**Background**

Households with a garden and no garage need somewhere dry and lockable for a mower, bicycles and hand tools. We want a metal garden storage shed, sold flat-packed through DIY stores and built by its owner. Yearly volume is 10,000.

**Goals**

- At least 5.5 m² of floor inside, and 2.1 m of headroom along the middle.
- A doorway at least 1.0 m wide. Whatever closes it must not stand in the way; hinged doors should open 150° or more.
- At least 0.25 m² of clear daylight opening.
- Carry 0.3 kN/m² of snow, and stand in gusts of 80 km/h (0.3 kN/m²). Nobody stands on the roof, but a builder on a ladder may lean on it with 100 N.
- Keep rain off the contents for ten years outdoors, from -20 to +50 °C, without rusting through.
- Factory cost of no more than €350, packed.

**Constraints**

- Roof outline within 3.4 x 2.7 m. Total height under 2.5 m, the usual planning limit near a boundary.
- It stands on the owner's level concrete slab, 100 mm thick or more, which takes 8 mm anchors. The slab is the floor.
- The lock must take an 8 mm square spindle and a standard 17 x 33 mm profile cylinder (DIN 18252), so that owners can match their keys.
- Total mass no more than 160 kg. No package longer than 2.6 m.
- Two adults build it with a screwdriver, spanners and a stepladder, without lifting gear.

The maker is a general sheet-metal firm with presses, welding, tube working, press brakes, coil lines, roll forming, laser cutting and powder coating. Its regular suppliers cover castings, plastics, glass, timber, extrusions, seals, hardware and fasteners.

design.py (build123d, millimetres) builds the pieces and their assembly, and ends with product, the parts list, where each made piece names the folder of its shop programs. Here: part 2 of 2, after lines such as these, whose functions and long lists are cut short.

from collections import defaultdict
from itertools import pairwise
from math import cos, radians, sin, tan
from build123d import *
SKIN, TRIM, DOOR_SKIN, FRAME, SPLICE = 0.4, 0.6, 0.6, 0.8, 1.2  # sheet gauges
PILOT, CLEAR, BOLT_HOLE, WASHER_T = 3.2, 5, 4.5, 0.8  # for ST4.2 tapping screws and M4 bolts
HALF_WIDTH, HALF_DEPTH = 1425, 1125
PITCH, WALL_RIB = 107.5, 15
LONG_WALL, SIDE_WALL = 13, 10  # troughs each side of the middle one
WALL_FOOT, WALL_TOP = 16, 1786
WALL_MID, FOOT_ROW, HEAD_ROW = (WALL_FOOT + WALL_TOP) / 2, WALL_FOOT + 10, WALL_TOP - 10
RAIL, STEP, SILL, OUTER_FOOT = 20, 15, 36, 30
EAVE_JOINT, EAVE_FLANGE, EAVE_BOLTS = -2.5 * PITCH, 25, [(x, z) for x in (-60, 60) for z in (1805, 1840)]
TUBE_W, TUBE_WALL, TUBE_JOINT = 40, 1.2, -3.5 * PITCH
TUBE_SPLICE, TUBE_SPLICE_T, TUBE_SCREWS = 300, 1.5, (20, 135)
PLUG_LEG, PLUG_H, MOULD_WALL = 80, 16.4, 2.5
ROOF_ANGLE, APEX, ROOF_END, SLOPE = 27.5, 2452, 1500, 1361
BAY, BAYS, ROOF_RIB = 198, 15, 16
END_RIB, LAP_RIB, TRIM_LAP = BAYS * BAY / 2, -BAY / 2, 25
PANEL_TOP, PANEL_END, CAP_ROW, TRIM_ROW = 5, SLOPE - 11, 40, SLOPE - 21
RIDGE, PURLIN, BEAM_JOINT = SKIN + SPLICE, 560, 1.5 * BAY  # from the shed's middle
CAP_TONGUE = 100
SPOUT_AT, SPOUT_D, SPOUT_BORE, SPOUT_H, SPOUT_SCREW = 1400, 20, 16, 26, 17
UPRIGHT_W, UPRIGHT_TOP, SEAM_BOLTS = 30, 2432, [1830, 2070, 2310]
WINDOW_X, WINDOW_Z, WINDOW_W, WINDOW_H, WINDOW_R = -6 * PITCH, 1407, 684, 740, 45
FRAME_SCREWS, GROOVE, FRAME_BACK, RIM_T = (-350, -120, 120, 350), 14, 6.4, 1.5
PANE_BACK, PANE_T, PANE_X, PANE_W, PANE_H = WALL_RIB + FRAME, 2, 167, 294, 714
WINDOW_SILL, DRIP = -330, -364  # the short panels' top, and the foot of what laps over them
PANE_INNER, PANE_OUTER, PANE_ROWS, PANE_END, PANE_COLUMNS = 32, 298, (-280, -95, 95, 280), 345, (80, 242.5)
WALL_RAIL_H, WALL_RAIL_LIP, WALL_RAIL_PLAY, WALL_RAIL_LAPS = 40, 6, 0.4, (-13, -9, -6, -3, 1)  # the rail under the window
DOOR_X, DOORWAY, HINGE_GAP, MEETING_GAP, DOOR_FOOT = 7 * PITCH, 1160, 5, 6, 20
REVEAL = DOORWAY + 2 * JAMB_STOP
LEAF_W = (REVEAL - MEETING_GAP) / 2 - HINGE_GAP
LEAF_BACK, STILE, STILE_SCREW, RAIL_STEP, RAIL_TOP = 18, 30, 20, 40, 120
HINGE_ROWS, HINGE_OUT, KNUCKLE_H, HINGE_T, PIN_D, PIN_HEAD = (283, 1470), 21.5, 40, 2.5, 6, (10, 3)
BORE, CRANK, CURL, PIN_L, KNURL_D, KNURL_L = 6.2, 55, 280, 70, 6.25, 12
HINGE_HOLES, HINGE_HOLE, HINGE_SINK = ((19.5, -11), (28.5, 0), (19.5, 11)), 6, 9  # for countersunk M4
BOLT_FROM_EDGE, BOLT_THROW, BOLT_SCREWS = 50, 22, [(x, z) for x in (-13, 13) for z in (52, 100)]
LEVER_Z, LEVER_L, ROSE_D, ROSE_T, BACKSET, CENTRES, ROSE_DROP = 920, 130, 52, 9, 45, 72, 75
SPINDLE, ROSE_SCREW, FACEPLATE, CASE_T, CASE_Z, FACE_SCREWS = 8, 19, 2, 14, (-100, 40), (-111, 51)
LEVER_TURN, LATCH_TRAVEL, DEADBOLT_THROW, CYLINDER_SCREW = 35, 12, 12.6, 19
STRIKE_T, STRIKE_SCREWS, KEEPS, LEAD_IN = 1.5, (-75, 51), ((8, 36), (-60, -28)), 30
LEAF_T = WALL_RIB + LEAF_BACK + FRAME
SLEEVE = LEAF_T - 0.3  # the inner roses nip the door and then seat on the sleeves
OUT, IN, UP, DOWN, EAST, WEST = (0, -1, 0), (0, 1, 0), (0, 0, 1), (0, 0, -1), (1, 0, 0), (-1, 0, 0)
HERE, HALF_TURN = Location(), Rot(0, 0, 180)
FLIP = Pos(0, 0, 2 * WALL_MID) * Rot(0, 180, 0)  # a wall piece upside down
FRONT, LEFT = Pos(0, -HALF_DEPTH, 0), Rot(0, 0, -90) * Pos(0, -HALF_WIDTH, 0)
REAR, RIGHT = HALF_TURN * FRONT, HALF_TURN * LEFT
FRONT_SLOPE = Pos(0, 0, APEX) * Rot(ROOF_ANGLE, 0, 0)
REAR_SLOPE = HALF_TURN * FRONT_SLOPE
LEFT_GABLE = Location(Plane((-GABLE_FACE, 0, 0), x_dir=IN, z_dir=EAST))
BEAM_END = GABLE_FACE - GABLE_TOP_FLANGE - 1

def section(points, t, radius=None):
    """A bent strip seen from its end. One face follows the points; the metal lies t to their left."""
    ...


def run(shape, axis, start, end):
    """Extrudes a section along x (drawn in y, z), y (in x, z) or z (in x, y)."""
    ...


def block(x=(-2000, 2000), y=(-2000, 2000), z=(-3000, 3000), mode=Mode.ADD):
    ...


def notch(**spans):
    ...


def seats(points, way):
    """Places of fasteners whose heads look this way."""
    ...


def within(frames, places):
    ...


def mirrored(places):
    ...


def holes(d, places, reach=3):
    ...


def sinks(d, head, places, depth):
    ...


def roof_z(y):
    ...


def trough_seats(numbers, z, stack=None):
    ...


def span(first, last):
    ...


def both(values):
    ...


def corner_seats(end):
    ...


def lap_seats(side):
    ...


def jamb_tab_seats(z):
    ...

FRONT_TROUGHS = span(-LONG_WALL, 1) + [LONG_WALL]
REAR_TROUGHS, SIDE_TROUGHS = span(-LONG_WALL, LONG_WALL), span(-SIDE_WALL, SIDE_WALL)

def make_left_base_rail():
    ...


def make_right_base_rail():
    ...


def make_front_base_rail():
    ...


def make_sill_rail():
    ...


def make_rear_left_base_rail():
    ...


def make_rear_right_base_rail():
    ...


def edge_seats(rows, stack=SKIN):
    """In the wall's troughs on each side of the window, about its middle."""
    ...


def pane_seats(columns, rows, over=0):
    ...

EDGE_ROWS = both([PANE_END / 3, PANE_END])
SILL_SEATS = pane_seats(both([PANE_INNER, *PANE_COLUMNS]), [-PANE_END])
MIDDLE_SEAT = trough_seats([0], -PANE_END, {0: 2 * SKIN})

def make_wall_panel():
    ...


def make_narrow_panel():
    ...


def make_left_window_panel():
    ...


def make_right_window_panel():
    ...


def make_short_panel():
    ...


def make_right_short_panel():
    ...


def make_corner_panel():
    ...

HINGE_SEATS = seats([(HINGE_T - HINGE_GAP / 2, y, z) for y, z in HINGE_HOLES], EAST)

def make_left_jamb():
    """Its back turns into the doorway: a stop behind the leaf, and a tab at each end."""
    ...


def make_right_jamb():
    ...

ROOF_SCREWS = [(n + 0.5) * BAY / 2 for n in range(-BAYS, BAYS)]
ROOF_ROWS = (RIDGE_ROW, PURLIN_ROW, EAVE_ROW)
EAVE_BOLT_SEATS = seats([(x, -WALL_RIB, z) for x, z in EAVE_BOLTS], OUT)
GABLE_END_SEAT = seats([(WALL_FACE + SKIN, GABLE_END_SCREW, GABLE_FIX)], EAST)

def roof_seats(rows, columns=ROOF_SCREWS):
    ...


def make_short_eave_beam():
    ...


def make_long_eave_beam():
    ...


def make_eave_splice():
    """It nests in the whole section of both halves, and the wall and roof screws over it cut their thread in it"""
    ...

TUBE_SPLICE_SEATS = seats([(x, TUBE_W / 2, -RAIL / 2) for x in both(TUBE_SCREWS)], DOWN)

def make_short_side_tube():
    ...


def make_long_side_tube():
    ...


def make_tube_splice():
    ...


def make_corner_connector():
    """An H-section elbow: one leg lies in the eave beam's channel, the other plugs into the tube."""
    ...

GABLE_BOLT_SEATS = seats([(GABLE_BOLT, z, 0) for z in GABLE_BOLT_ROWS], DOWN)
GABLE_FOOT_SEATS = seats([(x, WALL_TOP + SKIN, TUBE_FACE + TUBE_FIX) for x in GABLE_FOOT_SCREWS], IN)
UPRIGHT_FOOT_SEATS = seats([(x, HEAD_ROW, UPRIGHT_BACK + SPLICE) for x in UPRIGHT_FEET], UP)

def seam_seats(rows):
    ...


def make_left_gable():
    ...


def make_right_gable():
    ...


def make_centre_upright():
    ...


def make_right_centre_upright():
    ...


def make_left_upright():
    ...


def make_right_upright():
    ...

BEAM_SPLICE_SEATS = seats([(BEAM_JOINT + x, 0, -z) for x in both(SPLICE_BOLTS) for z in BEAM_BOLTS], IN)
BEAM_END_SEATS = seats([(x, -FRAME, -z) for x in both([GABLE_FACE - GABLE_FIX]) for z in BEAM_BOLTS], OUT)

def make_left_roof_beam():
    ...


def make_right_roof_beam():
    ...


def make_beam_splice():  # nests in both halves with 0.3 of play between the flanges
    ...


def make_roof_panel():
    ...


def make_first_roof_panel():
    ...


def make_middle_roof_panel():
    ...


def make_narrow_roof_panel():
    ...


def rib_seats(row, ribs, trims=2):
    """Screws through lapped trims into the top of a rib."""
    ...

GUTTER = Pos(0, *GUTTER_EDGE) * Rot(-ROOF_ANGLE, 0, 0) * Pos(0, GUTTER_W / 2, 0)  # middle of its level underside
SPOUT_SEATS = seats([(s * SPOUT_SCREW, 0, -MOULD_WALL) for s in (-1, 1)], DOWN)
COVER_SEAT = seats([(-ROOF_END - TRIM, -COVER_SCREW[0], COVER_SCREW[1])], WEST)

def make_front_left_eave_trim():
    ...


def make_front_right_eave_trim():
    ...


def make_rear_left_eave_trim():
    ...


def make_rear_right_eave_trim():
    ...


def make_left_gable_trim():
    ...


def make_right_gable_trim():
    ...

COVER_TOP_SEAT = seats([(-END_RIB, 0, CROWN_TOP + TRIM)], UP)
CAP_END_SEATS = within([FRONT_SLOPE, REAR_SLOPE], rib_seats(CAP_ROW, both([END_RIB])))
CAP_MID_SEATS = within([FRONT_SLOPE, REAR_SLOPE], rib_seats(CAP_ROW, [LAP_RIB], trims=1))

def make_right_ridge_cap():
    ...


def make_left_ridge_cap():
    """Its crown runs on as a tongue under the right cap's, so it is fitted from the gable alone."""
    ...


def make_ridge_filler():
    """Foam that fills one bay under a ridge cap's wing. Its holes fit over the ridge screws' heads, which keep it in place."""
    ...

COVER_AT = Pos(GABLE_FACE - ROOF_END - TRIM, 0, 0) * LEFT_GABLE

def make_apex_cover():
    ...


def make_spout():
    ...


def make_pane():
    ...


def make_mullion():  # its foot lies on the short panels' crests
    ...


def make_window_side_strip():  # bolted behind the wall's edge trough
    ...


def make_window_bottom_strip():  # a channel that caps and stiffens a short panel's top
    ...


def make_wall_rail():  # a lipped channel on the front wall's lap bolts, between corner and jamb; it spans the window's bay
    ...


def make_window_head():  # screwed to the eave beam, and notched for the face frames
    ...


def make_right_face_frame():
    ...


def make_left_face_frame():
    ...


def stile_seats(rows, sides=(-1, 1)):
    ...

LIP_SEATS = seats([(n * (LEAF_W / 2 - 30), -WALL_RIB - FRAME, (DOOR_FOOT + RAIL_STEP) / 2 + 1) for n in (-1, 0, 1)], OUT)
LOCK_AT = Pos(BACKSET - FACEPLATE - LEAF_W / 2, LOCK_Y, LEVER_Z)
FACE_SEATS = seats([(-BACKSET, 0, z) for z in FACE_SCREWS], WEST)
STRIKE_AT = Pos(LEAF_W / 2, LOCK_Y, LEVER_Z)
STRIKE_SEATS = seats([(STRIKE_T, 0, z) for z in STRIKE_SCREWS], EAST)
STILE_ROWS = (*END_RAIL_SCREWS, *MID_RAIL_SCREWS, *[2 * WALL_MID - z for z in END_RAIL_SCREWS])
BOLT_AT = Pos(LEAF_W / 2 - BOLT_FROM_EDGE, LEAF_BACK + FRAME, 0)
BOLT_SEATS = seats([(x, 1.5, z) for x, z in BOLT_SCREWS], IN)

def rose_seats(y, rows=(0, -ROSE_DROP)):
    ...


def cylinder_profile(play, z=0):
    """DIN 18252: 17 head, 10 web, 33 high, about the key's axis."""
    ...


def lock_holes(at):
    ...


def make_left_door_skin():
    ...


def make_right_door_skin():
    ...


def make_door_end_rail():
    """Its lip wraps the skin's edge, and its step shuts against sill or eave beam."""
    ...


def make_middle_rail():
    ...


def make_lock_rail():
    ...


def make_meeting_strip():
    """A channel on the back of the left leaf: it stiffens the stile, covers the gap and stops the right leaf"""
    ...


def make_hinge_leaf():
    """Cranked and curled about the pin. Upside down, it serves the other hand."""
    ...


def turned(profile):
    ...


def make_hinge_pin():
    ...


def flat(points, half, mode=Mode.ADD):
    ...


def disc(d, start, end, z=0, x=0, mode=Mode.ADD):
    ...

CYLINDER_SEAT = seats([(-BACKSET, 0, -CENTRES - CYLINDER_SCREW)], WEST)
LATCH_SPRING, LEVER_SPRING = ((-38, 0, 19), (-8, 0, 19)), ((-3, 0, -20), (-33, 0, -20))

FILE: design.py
def make_lock_case():
    c, s = cos(radians(LEVER_TURN)), sin(radians(LEVER_TURN))
    with BuildPart() as part:
        block((-BACKSET, FACEPLATE - BACKSET), (-11, 11), (FACE_SCREWS[0] - 9, FACE_SCREWS[1] + 9))
        block((FACEPLATE - BACKSET, 26), (-CASE_T / 2, CASE_T / 2), CASE_Z)
        for x, z in [((-45, 8 + LATCH_TRAVEL), (26.8, 32.2)), ((-45, -41), (11.8, 32.2)), ((-41, LATCH_TRAVEL - 38), (10, 34)),
                     ((-30, -8), (15, 23)), ((-4, 8 + LATCH_TRAVEL), (6, 27)), ((-33, -3), (-25, -10)),
                     ((-45, -22), (-56.2, -31.8)), ((-26 - DEADBOLT_THROW, 18), (-62.2, -47.8))]:
            notch(x=x, y=(-5.2, 5.2), z=z)
        flat([(3, 0), (3, -27), (-13, -27), (-3 * c - 27 * s, 3 * s - 27 * c), (-3 * c, 3 * s)], 5.2, Mode.SUBTRACT)
        disc(31, -5.2, 5.2, -CENTRES, mode=Mode.SUBTRACT)
        lock_holes(HERE)
        sinks(CLEAR, 9, FACE_SEATS, FACEPLATE)
        sinks(5.5, 11.2, CYLINDER_SEAT, BACKSET + 8)
    return part.part


def make_latch():
    with BuildPart() as part:
        with BuildSketch(Plane.XY.offset(12)):
            Polygon((-56.5, -5), (-41, -5), (-41, 5), (-47, 5), (-56.5, -4.5), align=None)  # bevelled at 45 degrees
        extrude(amount=20)
        for x, z in [((-41, -38), (10.2, 33.8)), ((-38, 8), (27, 32)), ((3, 8), (14, 27))]:
            block(x, (-5, 5), z)
    return part.part


def make_follower():
    with BuildPart() as part:
        disc(2 * SPINDLE, -CASE_T / 2, CASE_T / 2)
        block((-3, 3), (-5, 5), (-25, 20.9))
        disc(6, -5, 5, 20.9)
        notch(x=both([SPINDLE / 2 + 0.05]), z=both([SPINDLE / 2 + 0.05]))
    return part.part


def make_deadbolt():
    with BuildPart() as part:
        block((-BACKSET, -22), (-5, 5), (-56, -32))
        block((-26, 18), (-5, 5), (-62, -48))
        notch(x=(1.4, 11.4), z=(-62, -56))
    return part.part


def make_strike_plate():
    """Sold with the lock. Its lip leads the latch in past the leaf's corner"""
    front, (low, high) = -LEAF_T / 2 - 1, KEEPS[0]
    lip = (-5 * sin(radians(LEAD_IN)), front - 5 * cos(radians(LEAD_IN)))
    with BuildPart() as part:
        run(section([(0, 12), (0, front), lip], STRIKE_T), "z", low, high)
        block((0, STRIKE_T), (-12, 12), (STRIKE_SCREWS[0] - 9, STRIKE_SCREWS[1] + 9))
        for z in KEEPS:
            notch(y=(-6.5, 6.5), z=z)
        sinks(3.8, 6.8, STRIKE_SEATS, STRIKE_T)
    return part.part


def make_lock_spring():
    with BuildPart() as part:
        turned([(2.5, 0), (3.5, 0), (3.5, 30), (2.5, 30)])
    return part.part


def make_cylinder():
    with BuildPart() as part:
        extrude(cylinder_profile(0), amount=30, both=True)
        disc(13.1, -30, 30, mode=Mode.SUBTRACT)
        disc(31, -4.7, 4.7, mode=Mode.SUBTRACT)
        holes(5, seats([(0, 0, -CYLINDER_SCREW)], WEST), 6)
    return part.part


def make_thumb_turn():
    """The plug, with its keyway outside, its cam and its knob inside."""
    with BuildPart() as part:
        disc(13, -30, 31)
        block((-2, 2), (-4.5, 4.5), (-13, 0))
        disc(4, -4.5, 4.5, -13)
        disc(24, 30.2, 52)
        for x in ((-20, -5), (5, 20)):
            notch(x=x, y=(38, 60))
        notch(x=(-1, 1), y=(-31, -10), z=(-7, 2))
    return part.part


def rose(outer, opening):
    """Its back lies on the door. Outer roses carry two threaded sleeves; inner ones take the screws."""
    with BuildPart() as part:
        disc(ROSE_D, -ROSE_T, 0)
        fillet(part.edges().group_by(Axis.Y)[0], 1.5)
        extrude(opening, amount=ROSE_T, both=True, mode=Mode.SUBTRACT)
        if outer:
            for x in both([ROSE_SCREW]):
                disc(7, 0, SLEEVE, x=x)
                disc(4, 7, SLEEVE, x=x, mode=Mode.SUBTRACT)
        else:
            sinks(BOLT_HOLE, 9, within([HALF_TURN], rose_seats(ROSE_T, [0])), ROSE_T)
    return part.part


def make_lever_rose(outer):
    body = rose(outer, Plane.XZ * Circle(8.1))
    with BuildPart() as part:
        add(body)
        disc(22, -3, 0, mode=Mode.SUBTRACT)
    return part.part


def make_key_rose(outer):
    return rose(outer, cylinder_profile(0.25, ROSE_DROP - CENTRES))


def make_lever():
    with BuildPart() as part:
        block((-9.5, LEVER_L), (-66, -54), (-9.5, 9.5))
        fillet(part.edges().filter_by(Axis.X), 4)
        for d, start, end in ((18, -58, -ROSE_T - 0.1), (16, -ROSE_T - 0.1, -1), (21, -2.9, -1)):
            disc(d, start, end)
        notch(x=both([SPINDLE / 2 + 0.05]), y=(-33.5, 0), z=both([SPINDLE / 2 + 0.05]))
    return part.part


def make_spindle():
    with BuildPart() as part:
        Box(SPINDLE, 100, SPINDLE)
    return part.part


def make_bolt_housing():
    with BuildPart() as part:
        block((-19, 19), (0, 1.5), (44, 108))
        block((-8.5, 8.5), (0, 7.5), (44, 108))
        notch(x=(-7.2, 7.2), y=(2.4, 5.8))
        notch(x=(-3.2, 3.2), y=(5, 10), z=(58, 64 + BOLT_THROW))
        holes(BOLT_HOLE, BOLT_SEATS)
    return part.part


def make_bolt_slider():
    with BuildPart() as part:
        block((-7, 7), (2.6, 5.6), (DOOR_FOOT, 84))
        chamfer(part.edges().filter_by(Axis.X).group_by(Axis.Z)[0].sort_by(Axis.Y)[0], 2)
        block((-3, 3), (5.6, 8), (58, 64))
        block((-8, 8), (8, 22), (58, 64))
    return part.part


def screw(d, length, head, point=0.5):
    """A cross-recessed screw; head is its outline from the shank to the axis."""
    with BuildPart() as part:
        turned([(0, -length), (d / 2 - min(point, d / 2 - 0.4), -length), (d / 2, point - length), *head])
        with Locations(*[Pos(0, 0, head[-1][1]) * Rot(0, 0, a) for a in (0, 90)]):
            Box(d, 0.8, 2.4, mode=Mode.SUBTRACT)
    return part.part


def pan_head(z):
    return [(4, z), (4, z + 1.4), (2.5, z + 3.1), (0, z + 3.1)]


def sunk_head(d, head):
    return [(d / 2, (d - head) / 2), (head / 2, 0), (0, 0)]


def make_washer():
    with BuildPart() as part:
        turned([(2.15, 0), (4.5, 0), (4.5, WASHER_T), (2.15, WASHER_T)])
    return part.part


def nut(d, flats, height):
    with BuildPart() as part:
        with BuildSketch():
            RegularPolygon(flats / 2, 6, major_radius=False)
            Circle(d / 2, mode=Mode.SUBTRACT)
        extrude(amount=height)
    return part.part


# ---- Where each copy goes, in the order of assembly

PLACES = defaultdict(list)


def place(piece, at):
    PLACES[piece].append(at)
    return f"{piece}-{len(PLACES[piece])}"


def heading(frame, way):
    return tuple(round(v, 6) + 0 for v in (frame * Pos(way)).position - frame.position)


def put(piece, places, way, travel=100):
    """A step for each copy; way is in the piece's own frame."""
    return [{"put": [place(piece, at)], "from": heading(at, way), "travel": travel} for at in places]


def ease_in(piece, at, *moves):
    """A step whose way out is several straight moves, in the piece's own frame."""
    return [{"put": [place(piece, at)], "path": [heading(at, move) for move in moves]}]


def put_unit(parts, way, travel=100):
    """One bought unit; way is in its first part's frame."""
    return [{"put": [place(*part) for part in parts], "from": heading(parts[0][1], way), "travel": travel}]


def drive(piece, places, travel=16):
    """Fasteners, a step for each direction."""
    ways = defaultdict(list)
    for at in places:
        ways[heading(at, UP)].append(place(piece, at))
    return [{"put": names, "from": way, "travel": travel} for way, names in ways.items()]


def nuts(places, grip, travel=10, piece="Nut"):
    return drive(piece, within(places, [Pos(0, 0, -grip) * Rot(180, 0, 0)]), travel)


def bolt(places, grip):
    return drive("Bolt", places, 11) + nuts(places, grip)


def sealed_bolt(places, grip):
    return drive("Washer", places) + bolt(within(places, [Pos(0, 0, WASHER_T)]), WASHER_T + grip)


def group(name, steps, way, travel):
    return [{"group": name, "steps": steps}, {"put": ["@" + name], "from": way, "travel": travel}]


def copies(steps):
    return [name for step in steps for name in (copies(step["steps"]) if "group" in step else step["put"]) if name[0] != "@"]


def at_troughs(wall, numbers):
    return [wall * Pos(n * PITCH, 0, 0) for n in numbers]


LAP, JAMB_LAP = 2 * SKIN, SKIN + FRAME
SIDE_LAPS = dict.fromkeys((-7, -3, 1, 5, 7), LAP)  # the troughs where two sheets lie, and how thick they are there
WALLS = [(FRONT, FRONT_TROUGHS, {-13: LAP, -9: LAP, -6: LAP, -3: LAP, 1: JAMB_LAP, 13: JAMB_LAP}),
         (REAR, REAR_TROUGHS, dict.fromkeys((-13, -9, -5, -1, 3, 7, 9, 13), LAP)),
         (LEFT, SIDE_TROUGHS, SIDE_LAPS), (RIGHT, SIDE_TROUGHS, SIDE_LAPS)]
EAVES, SLOPES, ENDS = [FRONT, REAR], [FRONT_SLOPE, REAR_SLOPE], [HERE, HALF_TURN]
WINDOW_AT = FRONT * Pos(WINDOW_X, 0, WINDOW_Z)


def leaf_at(hand):
    return FRONT * Pos(DOOR_X + hand * (MEETING_GAP + LEAF_W) / 2, 0, 0)


def hinge_axis(hand):
    return FRONT * Pos(DOOR_X + hand * (REVEAL - HINGE_GAP) / 2, -HINGE_OUT, 0)


def lay_base():
    steps = put("Left base rail", [LEFT], UP) + put("Sill rail", [FRONT], UP) + put("Rear right base rail", [REAR], UP)
    steps += put("Right base rail", [RIGHT], UP) + put("Front base rail", [FRONT], UP) + put("Rear left base rail", [REAR], UP)
    return steps + drive("Screw", within([FRONT], corner_seats(-HALF_WIDTH) + lap_seats(-1))
                         + within([REAR], corner_seats(HALF_WIDTH) + lap_seats(1))
                         + within([RIGHT], corner_seats(-HALF_DEPTH) + corner_seats(HALF_DEPTH)))


def stand_walls():
    corners = within(within(EAVES, [HERE, FLIP]), [Pos(HALF_WIDTH, 0, 0)])
    panels = at_troughs(LEFT, (-7, -3, 1)) + at_troughs(RIGHT, (-7, -3, 1)) + at_troughs(REAR, (-13, -9, -5, -1, 3))
    steps = put("Corner panel", corners, (1, -1, 0))
    steps += put("Wall panel", panels + at_troughs(REAR * FLIP, [-13]), OUT)
    steps += put("Narrow panel", at_troughs(LEFT, [5]) + at_troughs(RIGHT, [5]) + at_troughs(REAR, [7]), OUT)
    for piece, n in (("Left window panel", -13), ("Right window panel", -3), ("Short panel", -9), ("Right short panel", -6)):
        steps += put(piece, at_troughs(FRONT, [n]), OUT)
    for piece, n in (("Left jamb", 1), ("Right jamb", LONG_WALL)):
        steps += ease_in(piece, FRONT * Pos(n * PITCH, 0, 0), (0, 0, SILL), (0, -100, 0))
    for wall, troughs, laps in WALLS:
        steps += drive("Sealing screw", within([wall], trough_seats(troughs, FOOT_ROW, laps)))
        grips = dict(laps)
        if wall is FRONT:
            steps += put("Wall rail", [wall * Pos(0, 0, WALL_MID)], UP, WALL_TOP - WALL_MID + WALL_RAIL_H)
            grips.update({n: laps[n] + FRAME for n in WALL_RAIL_LAPS})
        for grip in set(grips.values()):
            steps += bolt(within([wall], trough_seats([n for n in laps if grips[n] == grip], WALL_MID, laps)), grip)
    return steps + drive("Screw", within([FRONT], jamb_tab_seats(FOOT_ROW)))

def fit_eave_beams():
    steps = []
    for name, (wall, troughs, laps) in zip(("front", "rear"), WALLS):
        splice = wall * Pos(EAVE_JOINT, 0, 0)
        beam = put("Eave splice", [splice], IN) + put("Short eave beam", [wall], WEST, 200) + put("Long eave beam", [wall], EAST, 200)
        steps += group(f"{name} eave beam", beam + bolt(within([splice], EAVE_BOLT_SEATS), FRAME + SPLICE), UP, 150)
        if wall is FRONT:  # the window head takes the troughs between
            troughs, laps = span(-LONG_WALL, -9) + span(-3, 1) + [LONG_WALL], {1: JAMB_LAP}
        steps += drive("Sealing screw", within([wall], trough_seats(troughs[1:-1], HEAD_ROW, laps)))
    return steps + drive("Screw", within([FRONT], jamb_tab_seats(HEAD_ROW)))

def fit_side_tubes():
    """Each is spliced on the ground; its connectors then drop into the channels of the eave beams before and after it."""
    steps = []
    for name, side, before, after in (("left tube", LEFT, REAR, FRONT), ("right tube", RIGHT, FRONT, REAR)):
        splice = side * Pos(TUBE_JOINT, 0, HEAD_ROW)
        tube = put("Long side tube", [side], EAST) + put("Tube splice", [splice], WEST, TUBE_SPLICE)
        tube += put("Short side tube", [side], WEST, TUBE_SPLICE) + drive("Screw", within([splice], TUBE_SPLICE_SEATS))
        tube += put("Corner connector", [after * Pos(-HALF_WIDTH, 0, HEAD_ROW), before * FLIP * Pos(-HALF_WIDTH, 0, FOOT_ROW)], OUT)
        steps += [{"group": name, "steps": tube}, {"put": ["@" + name], "path": [(0, 0, 25), heading(side, (0, -150, 0))]}]
        steps += drive("Sealing screw", within([side], trough_seats(SIDE_TROUGHS, HEAD_ROW, SIDE_LAPS)))
    for wall, _, laps in WALLS[:2]:
        steps += drive("Sealing screw", within([wall], trough_seats(both([LONG_WALL]), HEAD_ROW, laps)))
    return steps


def fit_window():
    at, frames = [WINDOW_AT], [WINDOW_AT * Pos(0, -PANE_BACK, 0) * Rot(90, 0, 0)]
    halves = within(at, [HERE, Rot(0, 180, 0)])
    steps = put("Window side strip", halves, IN) + bolt(within(at, edge_seats([z for z in EDGE_ROWS if z > WINDOW_SILL])), SKIN + FRAME)
    steps += bolt(within(at, edge_seats([-PANE_END], LAP)), LAP + FRAME) + bolt(within(at, MIDDLE_SEAT), LAP)
    steps += put("Window bottom strip", within(at, [HERE, Pos(-sum(PANE_COLUMNS), 0, 0)]), UP)
    glazing = put("Mullion", at, IN) + put("Pane", halves, OUT) + bolt(within(halves, pane_seats([PANE_INNER], PANE_ROWS)), PANE_T + FRAME)
    steps += group("glazing", glazing, OUT, 100) + bolt(within(halves, pane_seats([PANE_OUTER], PANE_ROWS)), PANE_T + FRAME)
    steps += bolt(within(at, SILL_SEATS), PANE_T + FRAME + SKIN) + put("Window head", at, OUT)
    steps += drive("Sealing screw", within(at, seats([(n * PITCH, -FRAME, HEAD_ROW - WINDOW_Z) for n in span(-2, 2)], OUT)))
    for columns, sheets in (([PANE_INNER], 2), (PANE_COLUMNS, 1)):
        steps += bolt(within(at, pane_seats(both(columns), [PANE_END], FRAME)), PANE_T + sheets * FRAME)
    steps += put("Left face frame", frames, UP) + put("Right face frame", frames, UP)
    return steps + drive("Sealing screw", within(frames, seats([(0, y, 2 * MOULD_WALL) for y in FRAME_SCREWS], UP)))


def raise_gables():
    steps = []
    for n, at in enumerate(within(ENDS, [LEFT_GABLE])):
        gable = put("Left gable", [at], EAST) + put("Right gable", [at], WEST)
        gable += put("Centre upright", [at], UP) + put("Right centre upright", [at], UP)
        gable += put("Left upright", [at], UP) + put("Right upright", [at], UP)
        gable += bolt(within([at], seam_seats(SEAM_BOLTS)), 2 * RIDGE)
        gable += bolt(within([at], GABLE_BOLT_SEATS + mirrored(GABLE_BOLT_SEATS)), SKIN + SPLICE)
        steps += group(f"gable {n + 1}", gable, UP, 150)
        steps += drive("Screw", within([at], GABLE_FOOT_SEATS + UPRIGHT_FOOT_SEATS + mirrored(GABLE_FOOT_SEATS + UPRIGHT_FOOT_SEATS)))
        steps += drive("Sealing screw", within([at], GABLE_END_SEAT + mirrored(GABLE_END_SEAT)))
    return steps


def hang_beams():
    """Four like beams, each spliced on the ground and laid on its seats. The ridge pair's joints are staggered."""
    ridge, purlins = (within(ENDS, [Pos(0, -y, roof_z(y))]) for y in (RIDGE, PURLIN))
    steps = []
    for n, at in enumerate(ridge + purlins):
        beam = put("Beam splice", [at], OUT) + put("Left roof beam", [at], WEST, 300) + put("Right roof beam", [at], EAST, 300)
        steps += group(f"roof beam {n + 1}", beam + bolt(within([at], BEAM_SPLICE_SEATS), FRAME + SPLICE), UP, 150)
    return steps + bolt(within(ridge[:1], BEAM_END_SEATS), 2 * (FRAME + RIDGE)) + bolt(within(purlins, BEAM_END_SEATS), FRAME + SPLICE)


def lay_panel(slope, n, way, travel):
    """A slope's nth panel, with its screws and ridge fillers; over the gables the screws are bolts."""
    piece = {0: "First roof panel", 3: "Middle roof panel", 7: "Narrow roof panel"}.get(n, "Roof panel")
    columns = ROOF_SCREWS[4 * n:4 * n + 4]
    verge = within([slope], roof_seats(ROOF_ROWS, [x for x in columns if abs(x) > BEAM_END]))
    steps = put(piece, [slope * Pos(2 * n * BAY - END_RIB, 0, 0)], way, travel)
    steps += drive("Sealing screw", within([slope], roof_seats(ROOF_ROWS, [x for x in columns if abs(x) < BEAM_END])))
    steps += sealed_bolt(verge, 2 * SKIN)
    return steps + put("Ridge filler", [slope * Pos(x + BAY / 4, 0, 0) for x in columns[::2]], UP)


def lay_roof():
    """Both slopes are closed pair by pair from the right, from a ladder in the open bay. Front panels slide up under the last one's lap."""
    steps = []
    for n in span(0, 7):
        steps += lay_panel(FRONT_SLOPE, 7 - n, OUT, SLOPE) + lay_panel(REAR_SLOPE, n, UP, 100)
        if n == 4:
            steps += put("Right ridge cap", [HERE], UP) + sealed_bolt(CAP_MID_SEATS, TRIM + SKIN)
    raised = Pos(0, 0, TRIM)  # the trims lie under cap and gutter at the left gable, and over them at the right
    steps += put("Front right eave trim", [FRONT_SLOPE], OUT) + put("Rear right eave trim", [REAR_SLOPE], OUT)
    for piece, slope, left in (("Front left eave trim", FRONT_SLOPE, -1), ("Rear left eave trim", REAR_SLOPE, 1)):
        steps += ease_in(piece, slope, (left * 3 * TRIM_LAP, 0, 0), (0, -100, 0))
    steps += put("Left gable trim", [FRONT_SLOPE, REAR_SLOPE * raised], WEST) + put("Right gable trim", [FRONT_SLOPE * raised, REAR_SLOPE], EAST)
    steps += ease_in("Left ridge cap", HERE, (-CAP_TONGUE - 10, 0, 0), (0, 0, 100))
    steps += drive("Sealing screw", CAP_END_SEATS + within(SLOPES, rib_seats(TRIM_ROW, (-END_RIB, LAP_RIB, END_RIB))))
    spouts = [slope * Pos(s * SPOUT_AT, 0, 0) * GUTTER * Pos(0, 0, -TRIM * (s == left))
              for slope, left in zip(SLOPES, (-1, 1)) for s in (-1, 1)]
    steps += put("Spout", spouts, DOWN) + drive("Screw", within(spouts, SPOUT_SEATS))
    covers = [Pos(0, 0, -TRIM), HALF_TURN]
    steps += put("Apex cover", within(covers, [COVER_AT]), DOWN)
    return steps + drive("Sealing screw", within(covers, COVER_TOP_SEAT) + within([FRONT_SLOPE, REAR_SLOPE * raised], COVER_SEAT)
                         + within([FRONT_SLOPE * raised, REAR_SLOPE], mirrored(COVER_SEAT)))


def hinge_leaves(hand, on_door):
    turn = Rot(0, 180 * ((hand > 0) != on_door), 0)
    leaves = [hinge_axis(hand) * Pos(0, 0, z + KNUCKLE_H * (on_door - 0.5)) * turn for z in HINGE_ROWS]
    screws = within(leaves, HINGE_SEATS)
    steps = put("Hinge leaf", leaves, EAST) + drive("Hinge screw", screws, 40)
    if on_door:
        return steps + nuts(screws, HINGE_T + DOOR_SKIN, STILE + 5)
    return steps + [{"put": copies(nuts(screws, HINGE_T + FRAME)), "path": [(10 * hand, 0, 0), (0, 50, 0)]}]


LOCK = leaf_at(1) * LOCK_AT


def start_leaf(hand):
    at, ends = leaf_at(hand), within([leaf_at(hand)], [HERE, FLIP])
    steps = put("Right door skin" if hand > 0 else "Left door skin", [at], OUT) + put("Door end rail", ends, DOWN, 120)
    return steps + drive("Screw", within(ends, LIP_SEATS)) + hinge_leaves(hand, on_door=True)


def build_left_leaf():
    at = leaf_at(-1)
    strike = within([at * STRIKE_AT], STRIKE_SEATS)
    steps = start_leaf(-1) + put("Strike plate", [at * STRIKE_AT], EAST)
    steps += drive("Strike screw", strike) + nuts(strike, STRIKE_T + DOOR_SKIN, STILE + 5, "Strike nut")
    steps += put("Middle rail", [at], IN) + put("Meeting strip", [at], IN)
    return steps + drive("Screw", within([at], stile_seats(STILE_ROWS, [-1])) + within([at * Pos(0, FRAME, 0)], stile_seats(STILE_ROWS, [1])))


def build_right_leaf():
    at, outer, inner, key = leaf_at(1), LOCK * Pos(0, -LEAF_T / 2, 0), LOCK * Pos(0, LEAF_T / 2, 0), LOCK * Pos(0, 0, -CENTRES)
    springs = [("Lock spring", LOCK * Location(Plane(a, z_dir=Vector(b) - Vector(a)))) for a, b in (LATCH_SPRING, LEVER_SPRING)]
    steps = start_leaf(1) + put_unit([(part, LOCK) for part in ("Lock case", "Latch", "Follower", "Deadbolt")] + springs, WEST)
    steps += drive("Faceplate screw", within([LOCK], FACE_SEATS)) + nuts(within([LOCK], FACE_SEATS), FACEPLATE + DOOR_SKIN, STILE + 5)
    steps += put("Lock rail", [at], IN) + drive("Screw", within([at], stile_seats(STILE_ROWS)))
    steps += put("Spindle", [LOCK], OUT) + put_unit([("Outer lever rose", outer), ("Outer lever", outer)], OUT)
    steps += put_unit([("Inner lever rose", inner * HALF_TURN), ("Inner lever", inner * Rot(180, 0, 0))], OUT)
    steps += put("Outer key rose", [outer * Pos(0, 0, -ROSE_DROP)], OUT)
    steps += put("Inner key rose", [inner * Pos(0, 0, -ROSE_DROP) * HALF_TURN], OUT)
    steps += drive("Rose screw", within([inner], rose_seats(ROSE_T)), 31)
    return steps + put_unit([("Cylinder", key), ("Thumb turn", key)], IN) + drive("Cylinder screw", within([LOCK], CYLINDER_SEAT), 55)


def hang_leaf(hand, name, steps, **more):
    """The leaf passes the jamb's knuckles, is pushed sideways over them, and takes its pins."""
    steps = [{"group": name, "steps": steps}, {"put": ["@" + name], "path": [(-3.3 * hand, 0, 0), (0, -100, 0)], **more}]
    return steps + drive("Hinge pin", [hinge_axis(hand) * Pos(0, 0, z + KNUCKLE_H) for z in HINGE_ROWS], PIN_L + 5)


def fit_slide_bolts():
    steps = []
    for at in (leaf_at(-1) * BOLT_AT, leaf_at(-1) * FLIP * Pos(-2 * BOLT_AT.position.X, 0, 0) * BOLT_AT):
        steps += put_unit([("Bolt housing", at), ("Bolt slider", at)], IN) + drive("Screw", within([at], BOLT_SEATS), 100)
    return steps


def thread(d, pitch, start, end, male=True):
    return {"male": male, "d": d, "pitch": pitch, "from": start, "to": end}


if __name__ == "__main__":
    order = lay_base() + stand_walls() + fit_eave_beams() + fit_side_tubes() + fit_window() + raise_gables() + hang_beams() + lay_roof()
    order += hinge_leaves(-1, on_door=False) + hinge_leaves(1, on_door=False)
    left_leaf = hang_leaf(-1, "left leaf", build_left_leaf()) + fit_slide_bolts()
    stands_open = dict.fromkeys(copies(left_leaf), (0, -LEAF_W, 0))  # the left leaf is out of the doorway meanwhile
    right_leaf = hang_leaf(1, "right leaf", build_right_leaf(), aside=stands_open)
    order += left_leaf + right_leaf

    def every(piece, shape):
        return [at * shape for at in PLACES[piece]]

    assembly = Compound(children=[
        *every("Left base rail", make_left_base_rail()),  # Left base rail
        *every("Right base rail", make_right_base_rail()),  # Right base rail
        *every("Front base rail", make_front_base_rail()),  # Front base rail
        *every("Sill rail", make_sill_rail()),  # Sill rail
        *every("Rear left base rail", make_rear_left_base_rail()),  # Rear left base rail
        *every("Rear right base rail", make_rear_right_base_rail()),  # Rear right base rail
        *every("Corner panel", make_corner_panel()),  # Corner panel
        *every("Wall panel", make_wall_panel()),  # Wall panel
        *every("Narrow panel", make_narrow_panel()),  # Narrow panel
        *every("Left window panel", make_left_window_panel()),  # Left window panel
        *every("Right window panel", make_right_window_panel()),  # Right window panel
        *every("Short panel", make_short_panel()),  # Short panel
        *every("Right short panel", make_right_short_panel()),  # Right short panel
        *every("Left jamb", make_left_jamb()),  # Left jamb
        *every("Right jamb", make_right_jamb()),  # Right jamb
        *every("Short eave beam", make_short_eave_beam()),  # Short eave beam
        *every("Long eave beam", make_long_eave_beam()),  # Long eave beam
        *every("Eave splice", make_eave_splice()),  # Eave splice
        *every("Short side tube", make_short_side_tube()),  # Short side tube
        *every("Long side tube", make_long_side_tube()),  # Long side tube
        *every("Tube splice", make_tube_splice()),  # Tube splice
        *every("Corner connector", make_corner_connector()),  # Corner connector
        *every("Left gable", make_left_gable()),  # Left gable
        *every("Right gable", make_right_gable()),  # Right gable
        *every("Centre upright", make_centre_upright()),  # Centre upright
        *every("Right centre upright", make_right_centre_upright()),  # Right centre upright
        *every("Left upright", make_left_upright()),  # Left upright
        *every("Right upright", make_right_upright()),  # Right upright
        *every("Left roof beam", make_left_roof_beam()),  # Left roof beam
        *every("Right roof beam", make_right_roof_beam()),  # Right roof beam
        *every("Beam splice", make_beam_splice()),  # Beam splice
        *every("Roof panel", make_roof_panel()),  # Roof panel
        *every("First roof panel", make_first_roof_panel()),  # First roof panel
        *every("Middle roof panel", make_middle_roof_panel()),  # Middle roof panel
        *every("Narrow roof panel", make_narrow_roof_panel()),  # Narrow roof panel
        *every("Front left eave trim", make_front_left_eave_trim()),  # Front left eave trim
        *every("Front right eave trim", make_front_right_eave_trim()),  # Front right eave trim
        *every("Rear left eave trim", make_rear_left_eave_trim()),  # Rear left eave trim
        *every("Rear right eave trim", make_rear_right_eave_trim()),  # Rear right eave trim
        *every("Left gable trim", make_left_gable_trim()),  # Left gable trim
        *every("Right gable trim", make_right_gable_trim()),  # Right gable trim
        *every("Left ridge cap", make_left_ridge_cap()),  # Left ridge cap
        *every("Right ridge cap", make_right_ridge_cap()),  # Right ridge cap
        *every("Ridge filler", make_ridge_filler()),  # Ridge filler
        *every("Apex cover", make_apex_cover()),  # Apex cover
        *every("Spout", make_spout()),  # Spout
        *every("Pane", make_pane()),  # Pane
        *every("Mullion", make_mullion()),  # Mullion
        *every("Window side strip", make_window_side_strip()),  # Window side strip
        *every("Window bottom strip", make_window_bottom_strip()),  # Window bottom strip

        *every("Wall rail", make_wall_rail()),  # Wall rail
        *every("Window head", make_window_head()),  # Window head
        *every("Left face frame", make_left_face_frame()),  # Left face frame
        *every("Right face frame", make_right_face_frame()),  # Right face frame
        *every("Left door skin", make_left_door_skin()),  # Left door skin
        *every("Right door skin", make_right_door_skin()),  # Right door skin
        *every("Door end rail", make_door_end_rail()),  # Door end rail
        *every("Middle rail", make_middle_rail()),  # Middle rail
        *every("Lock rail", make_lock_rail()),  # Lock rail
        *every("Meeting strip", make_meeting_strip()),  # Meeting strip

        *every("Hinge leaf", make_hinge_leaf()),  # Hinge leaf
        *every("Hinge pin", make_hinge_pin()),  # Hinge pin
        *every("Lock case", make_lock_case()),  # Lock case
        *every("Latch", make_latch()),  # Latch
        *every("Follower", make_follower()),  # Follower
        *every("Deadbolt", make_deadbolt()),  # Deadbolt
        *every("Lock spring", make_lock_spring()),  # Lock spring
        *every("Strike plate", make_strike_plate()),  # Strike plate
        *every("Cylinder", make_cylinder()),  # Cylinder
        *every("Thumb turn", make_thumb_turn()),  # Thumb turn
        *every("Spindle", make_spindle()),  # Spindle
        *every("Outer lever", make_lever()),  # Outer lever
        *every("Inner lever", make_lever()),  # Inner lever
        *every("Outer lever rose", make_lever_rose(outer=True)),  # Outer lever rose
        *every("Inner lever rose", make_lever_rose(outer=False)),  # Inner lever rose
        *every("Outer key rose", make_key_rose(outer=True)),  # Outer key rose
        *every("Inner key rose", make_key_rose(outer=False)),  # Inner key rose
        *every("Bolt housing", make_bolt_housing()),  # Bolt housing
        *every("Bolt slider", make_bolt_slider()),  # Bolt slider
        *every("Sealing screw", screw(4.2, 12, [(2.1, 0), (5, 0), (5, 1.2), *pan_head(1.2)], point=3)),  # Sealing screw
        *every("Screw", screw(4.2, 9.5, [(2.1, 0), *pan_head(0)], point=3)),  # Screw
        *every("Hinge screw", screw(4, 10, sunk_head(4, HINGE_SINK))),  # Hinge screw
        *every("Bolt", screw(4, 10, [(2, 0), *pan_head(0)])),  # Bolt
        *every("Faceplate screw", screw(4, 10, sunk_head(4, 9))),  # Faceplate screw
        *every("Strike screw", screw(3, 8, sunk_head(3, 6.7))),  # Strike screw
        *every("Rose screw", screw(4, 30, sunk_head(4, 9))),  # Rose screw
        *every("Cylinder screw", screw(5, 50, sunk_head(5, 11.2))),  # Cylinder screw
        *every("Washer", make_washer()),  # Washer
        *every("Nut", nut(4, 7, 3.2)),  # Nut
        *every("Strike nut", nut(3, 5.5, 2.4)),  # Strike nut
    ])

    def made(names, material, finish):
        return {name: {"folder": name.lower().replace(" ", "_"), "material": material, "finish": finish} for name in names.split(", ")}

    def bought(name, finish, material, grams, **more):
        return {part: {"bought": name, "finish": finish, "material": material, "grams": g, **more} for part, g in grams.items()}

    def joint(name, kind, on, moves, frame, axis, end, **more):
        return {"name": name, "type": kind, "on": on, "moves": moves, "at": tuple(frame.position), "axis": axis, "range": [0, end], **more}

    STEEL, PAINT = "galvanised steel DX51D", "#e9e9e4 paint"
    sleeves = [thread(4, 0.7, [x, SLEEVE, 0], [x, 7, 0], male=False) for x in both([ROSE_SCREW])]
    moving = {"lever": ["Follower-1", "Spindle-1", "Outer lever-1", "Inner lever-1"], "latch": ["Latch-1"], "key": ["Thumb turn-1"],
              "deadbolt": ["Deadbolt-1"], "bottom bolt": ["Bolt slider-1"], "top bolt": ["Bolt slider-2"]}
    apart = [name for names in moving.values() for name in names]
    product = {
        "name": "Metal garden shed",
        "yearly": 10000,
        "pieces": {
            **made("Left base rail, Right base rail, Front base rail, Sill rail, Rear left base rail, Rear right base rail, "
                   "Corner panel, Wall panel, Narrow panel, Short panel, Left jamb, Right jamb, Short eave beam, Long eave beam, "
                   "Left gable, Right gable, Roof panel, Narrow roof panel, Front left eave trim, Front right eave trim, "
                   "Rear left eave trim, Rear right eave trim, Left gable trim, Right gable trim, Left ridge cap, Right ridge cap, "
                   "Apex cover, Mullion, Window side strip, Window bottom strip, Window head, Left door skin, Right door skin, "
                   "Left window panel, Right window panel, Right short panel, First roof panel, Middle roof panel, "
                   "Door end rail, Middle rail, Lock rail, Meeting strip", STEEL, PAINT),
            **made("Eave splice, Tube splice, Beam splice, Short side tube, Long side tube, Centre upright, Left upright, "
                   "Right centre upright, Right upright, Left roof beam, Right roof beam, Wall rail", STEEL, "zinc steel"),
            **made("Left face frame, Right face frame, Spout", "ASA", "#e9e9e4 plastic"),
            **made("Corner connector", "PP", "black plastic"),
            **made("Pane", "PC", "clear"),
            **made("Hinge leaf", "steel DC01", "zinc steel"),
            **made("Hinge pin", "cold-heading steel C10C", "zinc steel"),
            **bought("mortise lock, 45 backset, 72 centres", "zinc steel", "steel",
                     {"Lock case": 260, "Latch": 40, "Follower": 25, "Deadbolt": 70, "Lock spring": 2}),
            **bought("lipped strike plate for the mortise lock", "stainless steel", "stainless steel", {"Strike plate": 35}),
            **bought("profile cylinder 30/30 with thumb turn", "brass", "brass", {"Cylinder": 110},
                     threads=[thread(5, 0.8, [-5, 0, -CYLINDER_SCREW], [5, 0, -CYLINDER_SCREW], male=False)]),
            **bought("profile cylinder 30/30 with thumb turn", "brass", "brass", {"Thumb turn": 70}),
            **bought("square spindle 8 x 100", "zinc steel", "steel", {"Spindle": 50}),
            **bought("outer lever on rose", "stainless steel", "stainless steel", {"Outer lever": 110}),
            **bought("outer lever on rose", "stainless steel", "stainless steel", {"Outer lever rose": 45}, threads=sleeves),
            **bought("inner lever on rose", "stainless steel", "stainless steel", {"Inner lever": 110, "Inner lever rose": 35}),
            **bought("outer cylinder rose", "stainless steel", "stainless steel", {"Outer key rose": 40}, threads=sleeves),
            **bought("inner cylinder rose", "stainless steel", "stainless steel", {"Inner key rose": 30}),
            **bought("flat slide bolt 64 mm with detent", "stainless steel", "stainless steel", {"Bolt housing": 35, "Bolt slider": 25}),
            **bought("die-cut ridge filler, closed-cell PE foam", "black plastic", "PE", {"Ridge filler": 3}),
            **bought("pan-head tapping screw ST4.2 x 13 with captive sealing washer", "zinc steel", "steel", {"Sealing screw": 2},
                     threads=[thread(4.2, -1.4, [0, 0, 0], [0, 0, -12])]),
            "Screw": {"bought": "TAPPING 4.2x9.5"},
            "Bolt": {"bought": "ISO7045 M4x10", "finish": "zinc steel"},
            "Hinge screw": {"bought": "ISO10642 M4x10", "finish": "zinc steel"},
            "Strike screw": {"bought": "ISO10642 M3x8", "finish": "zinc steel"},
            "Faceplate screw": {"bought": "ISO10642 M4x10", "finish": "zinc steel"},
            "Rose screw": {"bought": "ISO10642 M4x30", "finish": "zinc steel"},
            "Cylinder screw": {"bought": "ISO10642 M5x50", "finish": "zinc steel"},
            "Washer": {"bought": "NYLON M4"},
            "Nut": {"bought": "ISO4032 M4"},
            "Strike nut": {"bought": "ISO4032 M3"}},
        "bodies": {"shed": [], "left leaf": [c for c in copies(left_leaf) if c not in apart],
                   "right leaf": [c for c in copies(right_leaf) if c not in apart], **moving},
        "joins": [[f"Hinge pin-{n}", f"Hinge leaf-{n + 4}", "press"] for n in span(1, 4)],
        "joints": [
            joint("right door", "hinge", "shed", "right leaf", hinge_axis(1), UP, 187, after={"lever": LEVER_TURN}, lifts_off=True),
            joint("left door", "hinge", "shed", "left leaf", hinge_axis(-1), DOWN, 179, lifts_off=True,
                  after={"lever": LEVER_TURN, "right door": 90, "top bolt": BOLT_THROW, "bottom bolt": BOLT_THROW}),
            joint("lever", "hinge", "right leaf", "lever", LOCK, IN, LEVER_TURN),
            joint("latch", "slide", "right leaf", "latch", LOCK * Pos(-BACKSET, 0, 22), EAST, LATCH_TRAVEL),
            joint("key", "hinge", "right leaf", "key", LOCK * Pos(0, 0, -CENTRES), OUT, 360),
            joint("deadbolt", "slide", "right leaf", "deadbolt", LOCK * Pos(-BACKSET, 0, -44), WEST, DEADBOLT_THROW),
            *[joint(name, "slide", "left leaf", name, PLACES["Bolt slider"][n] * Pos(0, 4, 64), way, BOLT_THROW,
                    holds_by=[f"Bolt housing-{n + 1}", f"Bolt slider-{n + 1}"])
              for n, (name, way) in enumerate((("bottom bolt", UP), ("top bolt", DOWN)))]],
        "stops": [{"joint": "right door", "at": 0, "between": ["Door end rail-3", "Sill rail-1"]},
                  {"joint": "left door", "at": 0, "between": ["Door end rail-1", "Sill rail-1"]},
                  *[{"joint": "lever", "at": at, "between": ["Follower-1", "Lock case-1"]} for at in (0, LEVER_TURN)],
                  *[{"joint": name, "at": at, "between": [f"Bolt slider-{n}", f"Bolt housing-{n}"]}
                    for n, name in ((1, "bottom bolt"), (2, "top bolt")) for at in (0, BOLT_THROW)]],
        "followers": [{"joint": "latch", "between": ["Latch-1", "Follower-1"], "toward": -1},
                      {"joint": "deadbolt", "between": ["Deadbolt-1", "Thumb turn-1"], "pushed": True}],
        "springs": [{"copy": f"Lock spring-{n}", "from": [body, tuple((LOCK * Pos(a)).position)], "to": ["right leaf", tuple((LOCK * Pos(b)).position)]}
                    for n, body, (a, b) in ((1, "latch", LATCH_SPRING), (2, "lever", LEVER_SPRING))],
        "order": order,
        "show": [{"move": {"lever": LEVER_TURN}, "seconds": 0.6}, {"move": {"right door": 110}, "seconds": 1.2},
                 {"move": {"lever": 0, "top bolt": BOLT_THROW, "bottom bolt": BOLT_THROW}, "seconds": 0.6},
                 {"move": {"left door": 110}, "seconds": 1.2}, {"move": {"left door": 0}, "seconds": 0.8},
                 {"move": {"lever": LEVER_TURN, "top bolt": 0, "bottom bolt": 0}, "seconds": 0.4},
                 {"move": {"right door": 0}, "seconds": 0.8}, {"move": {"lever": 0}, "seconds": 0.2}, {"move": {"key": 360}, "seconds": 0.6}],
        "carries": [{"on": [name for name in copies(order) if "roof panel" in name.lower()], "newtons": 2200}],  # 100 mm of snow
        "spec": {"size": [3000, 2430, 2460], "grams": 180000,
                 "work": [{"drive": "lever", "by": "hand", "out": "latch", "travel": LATCH_TRAVEL}]},
    }
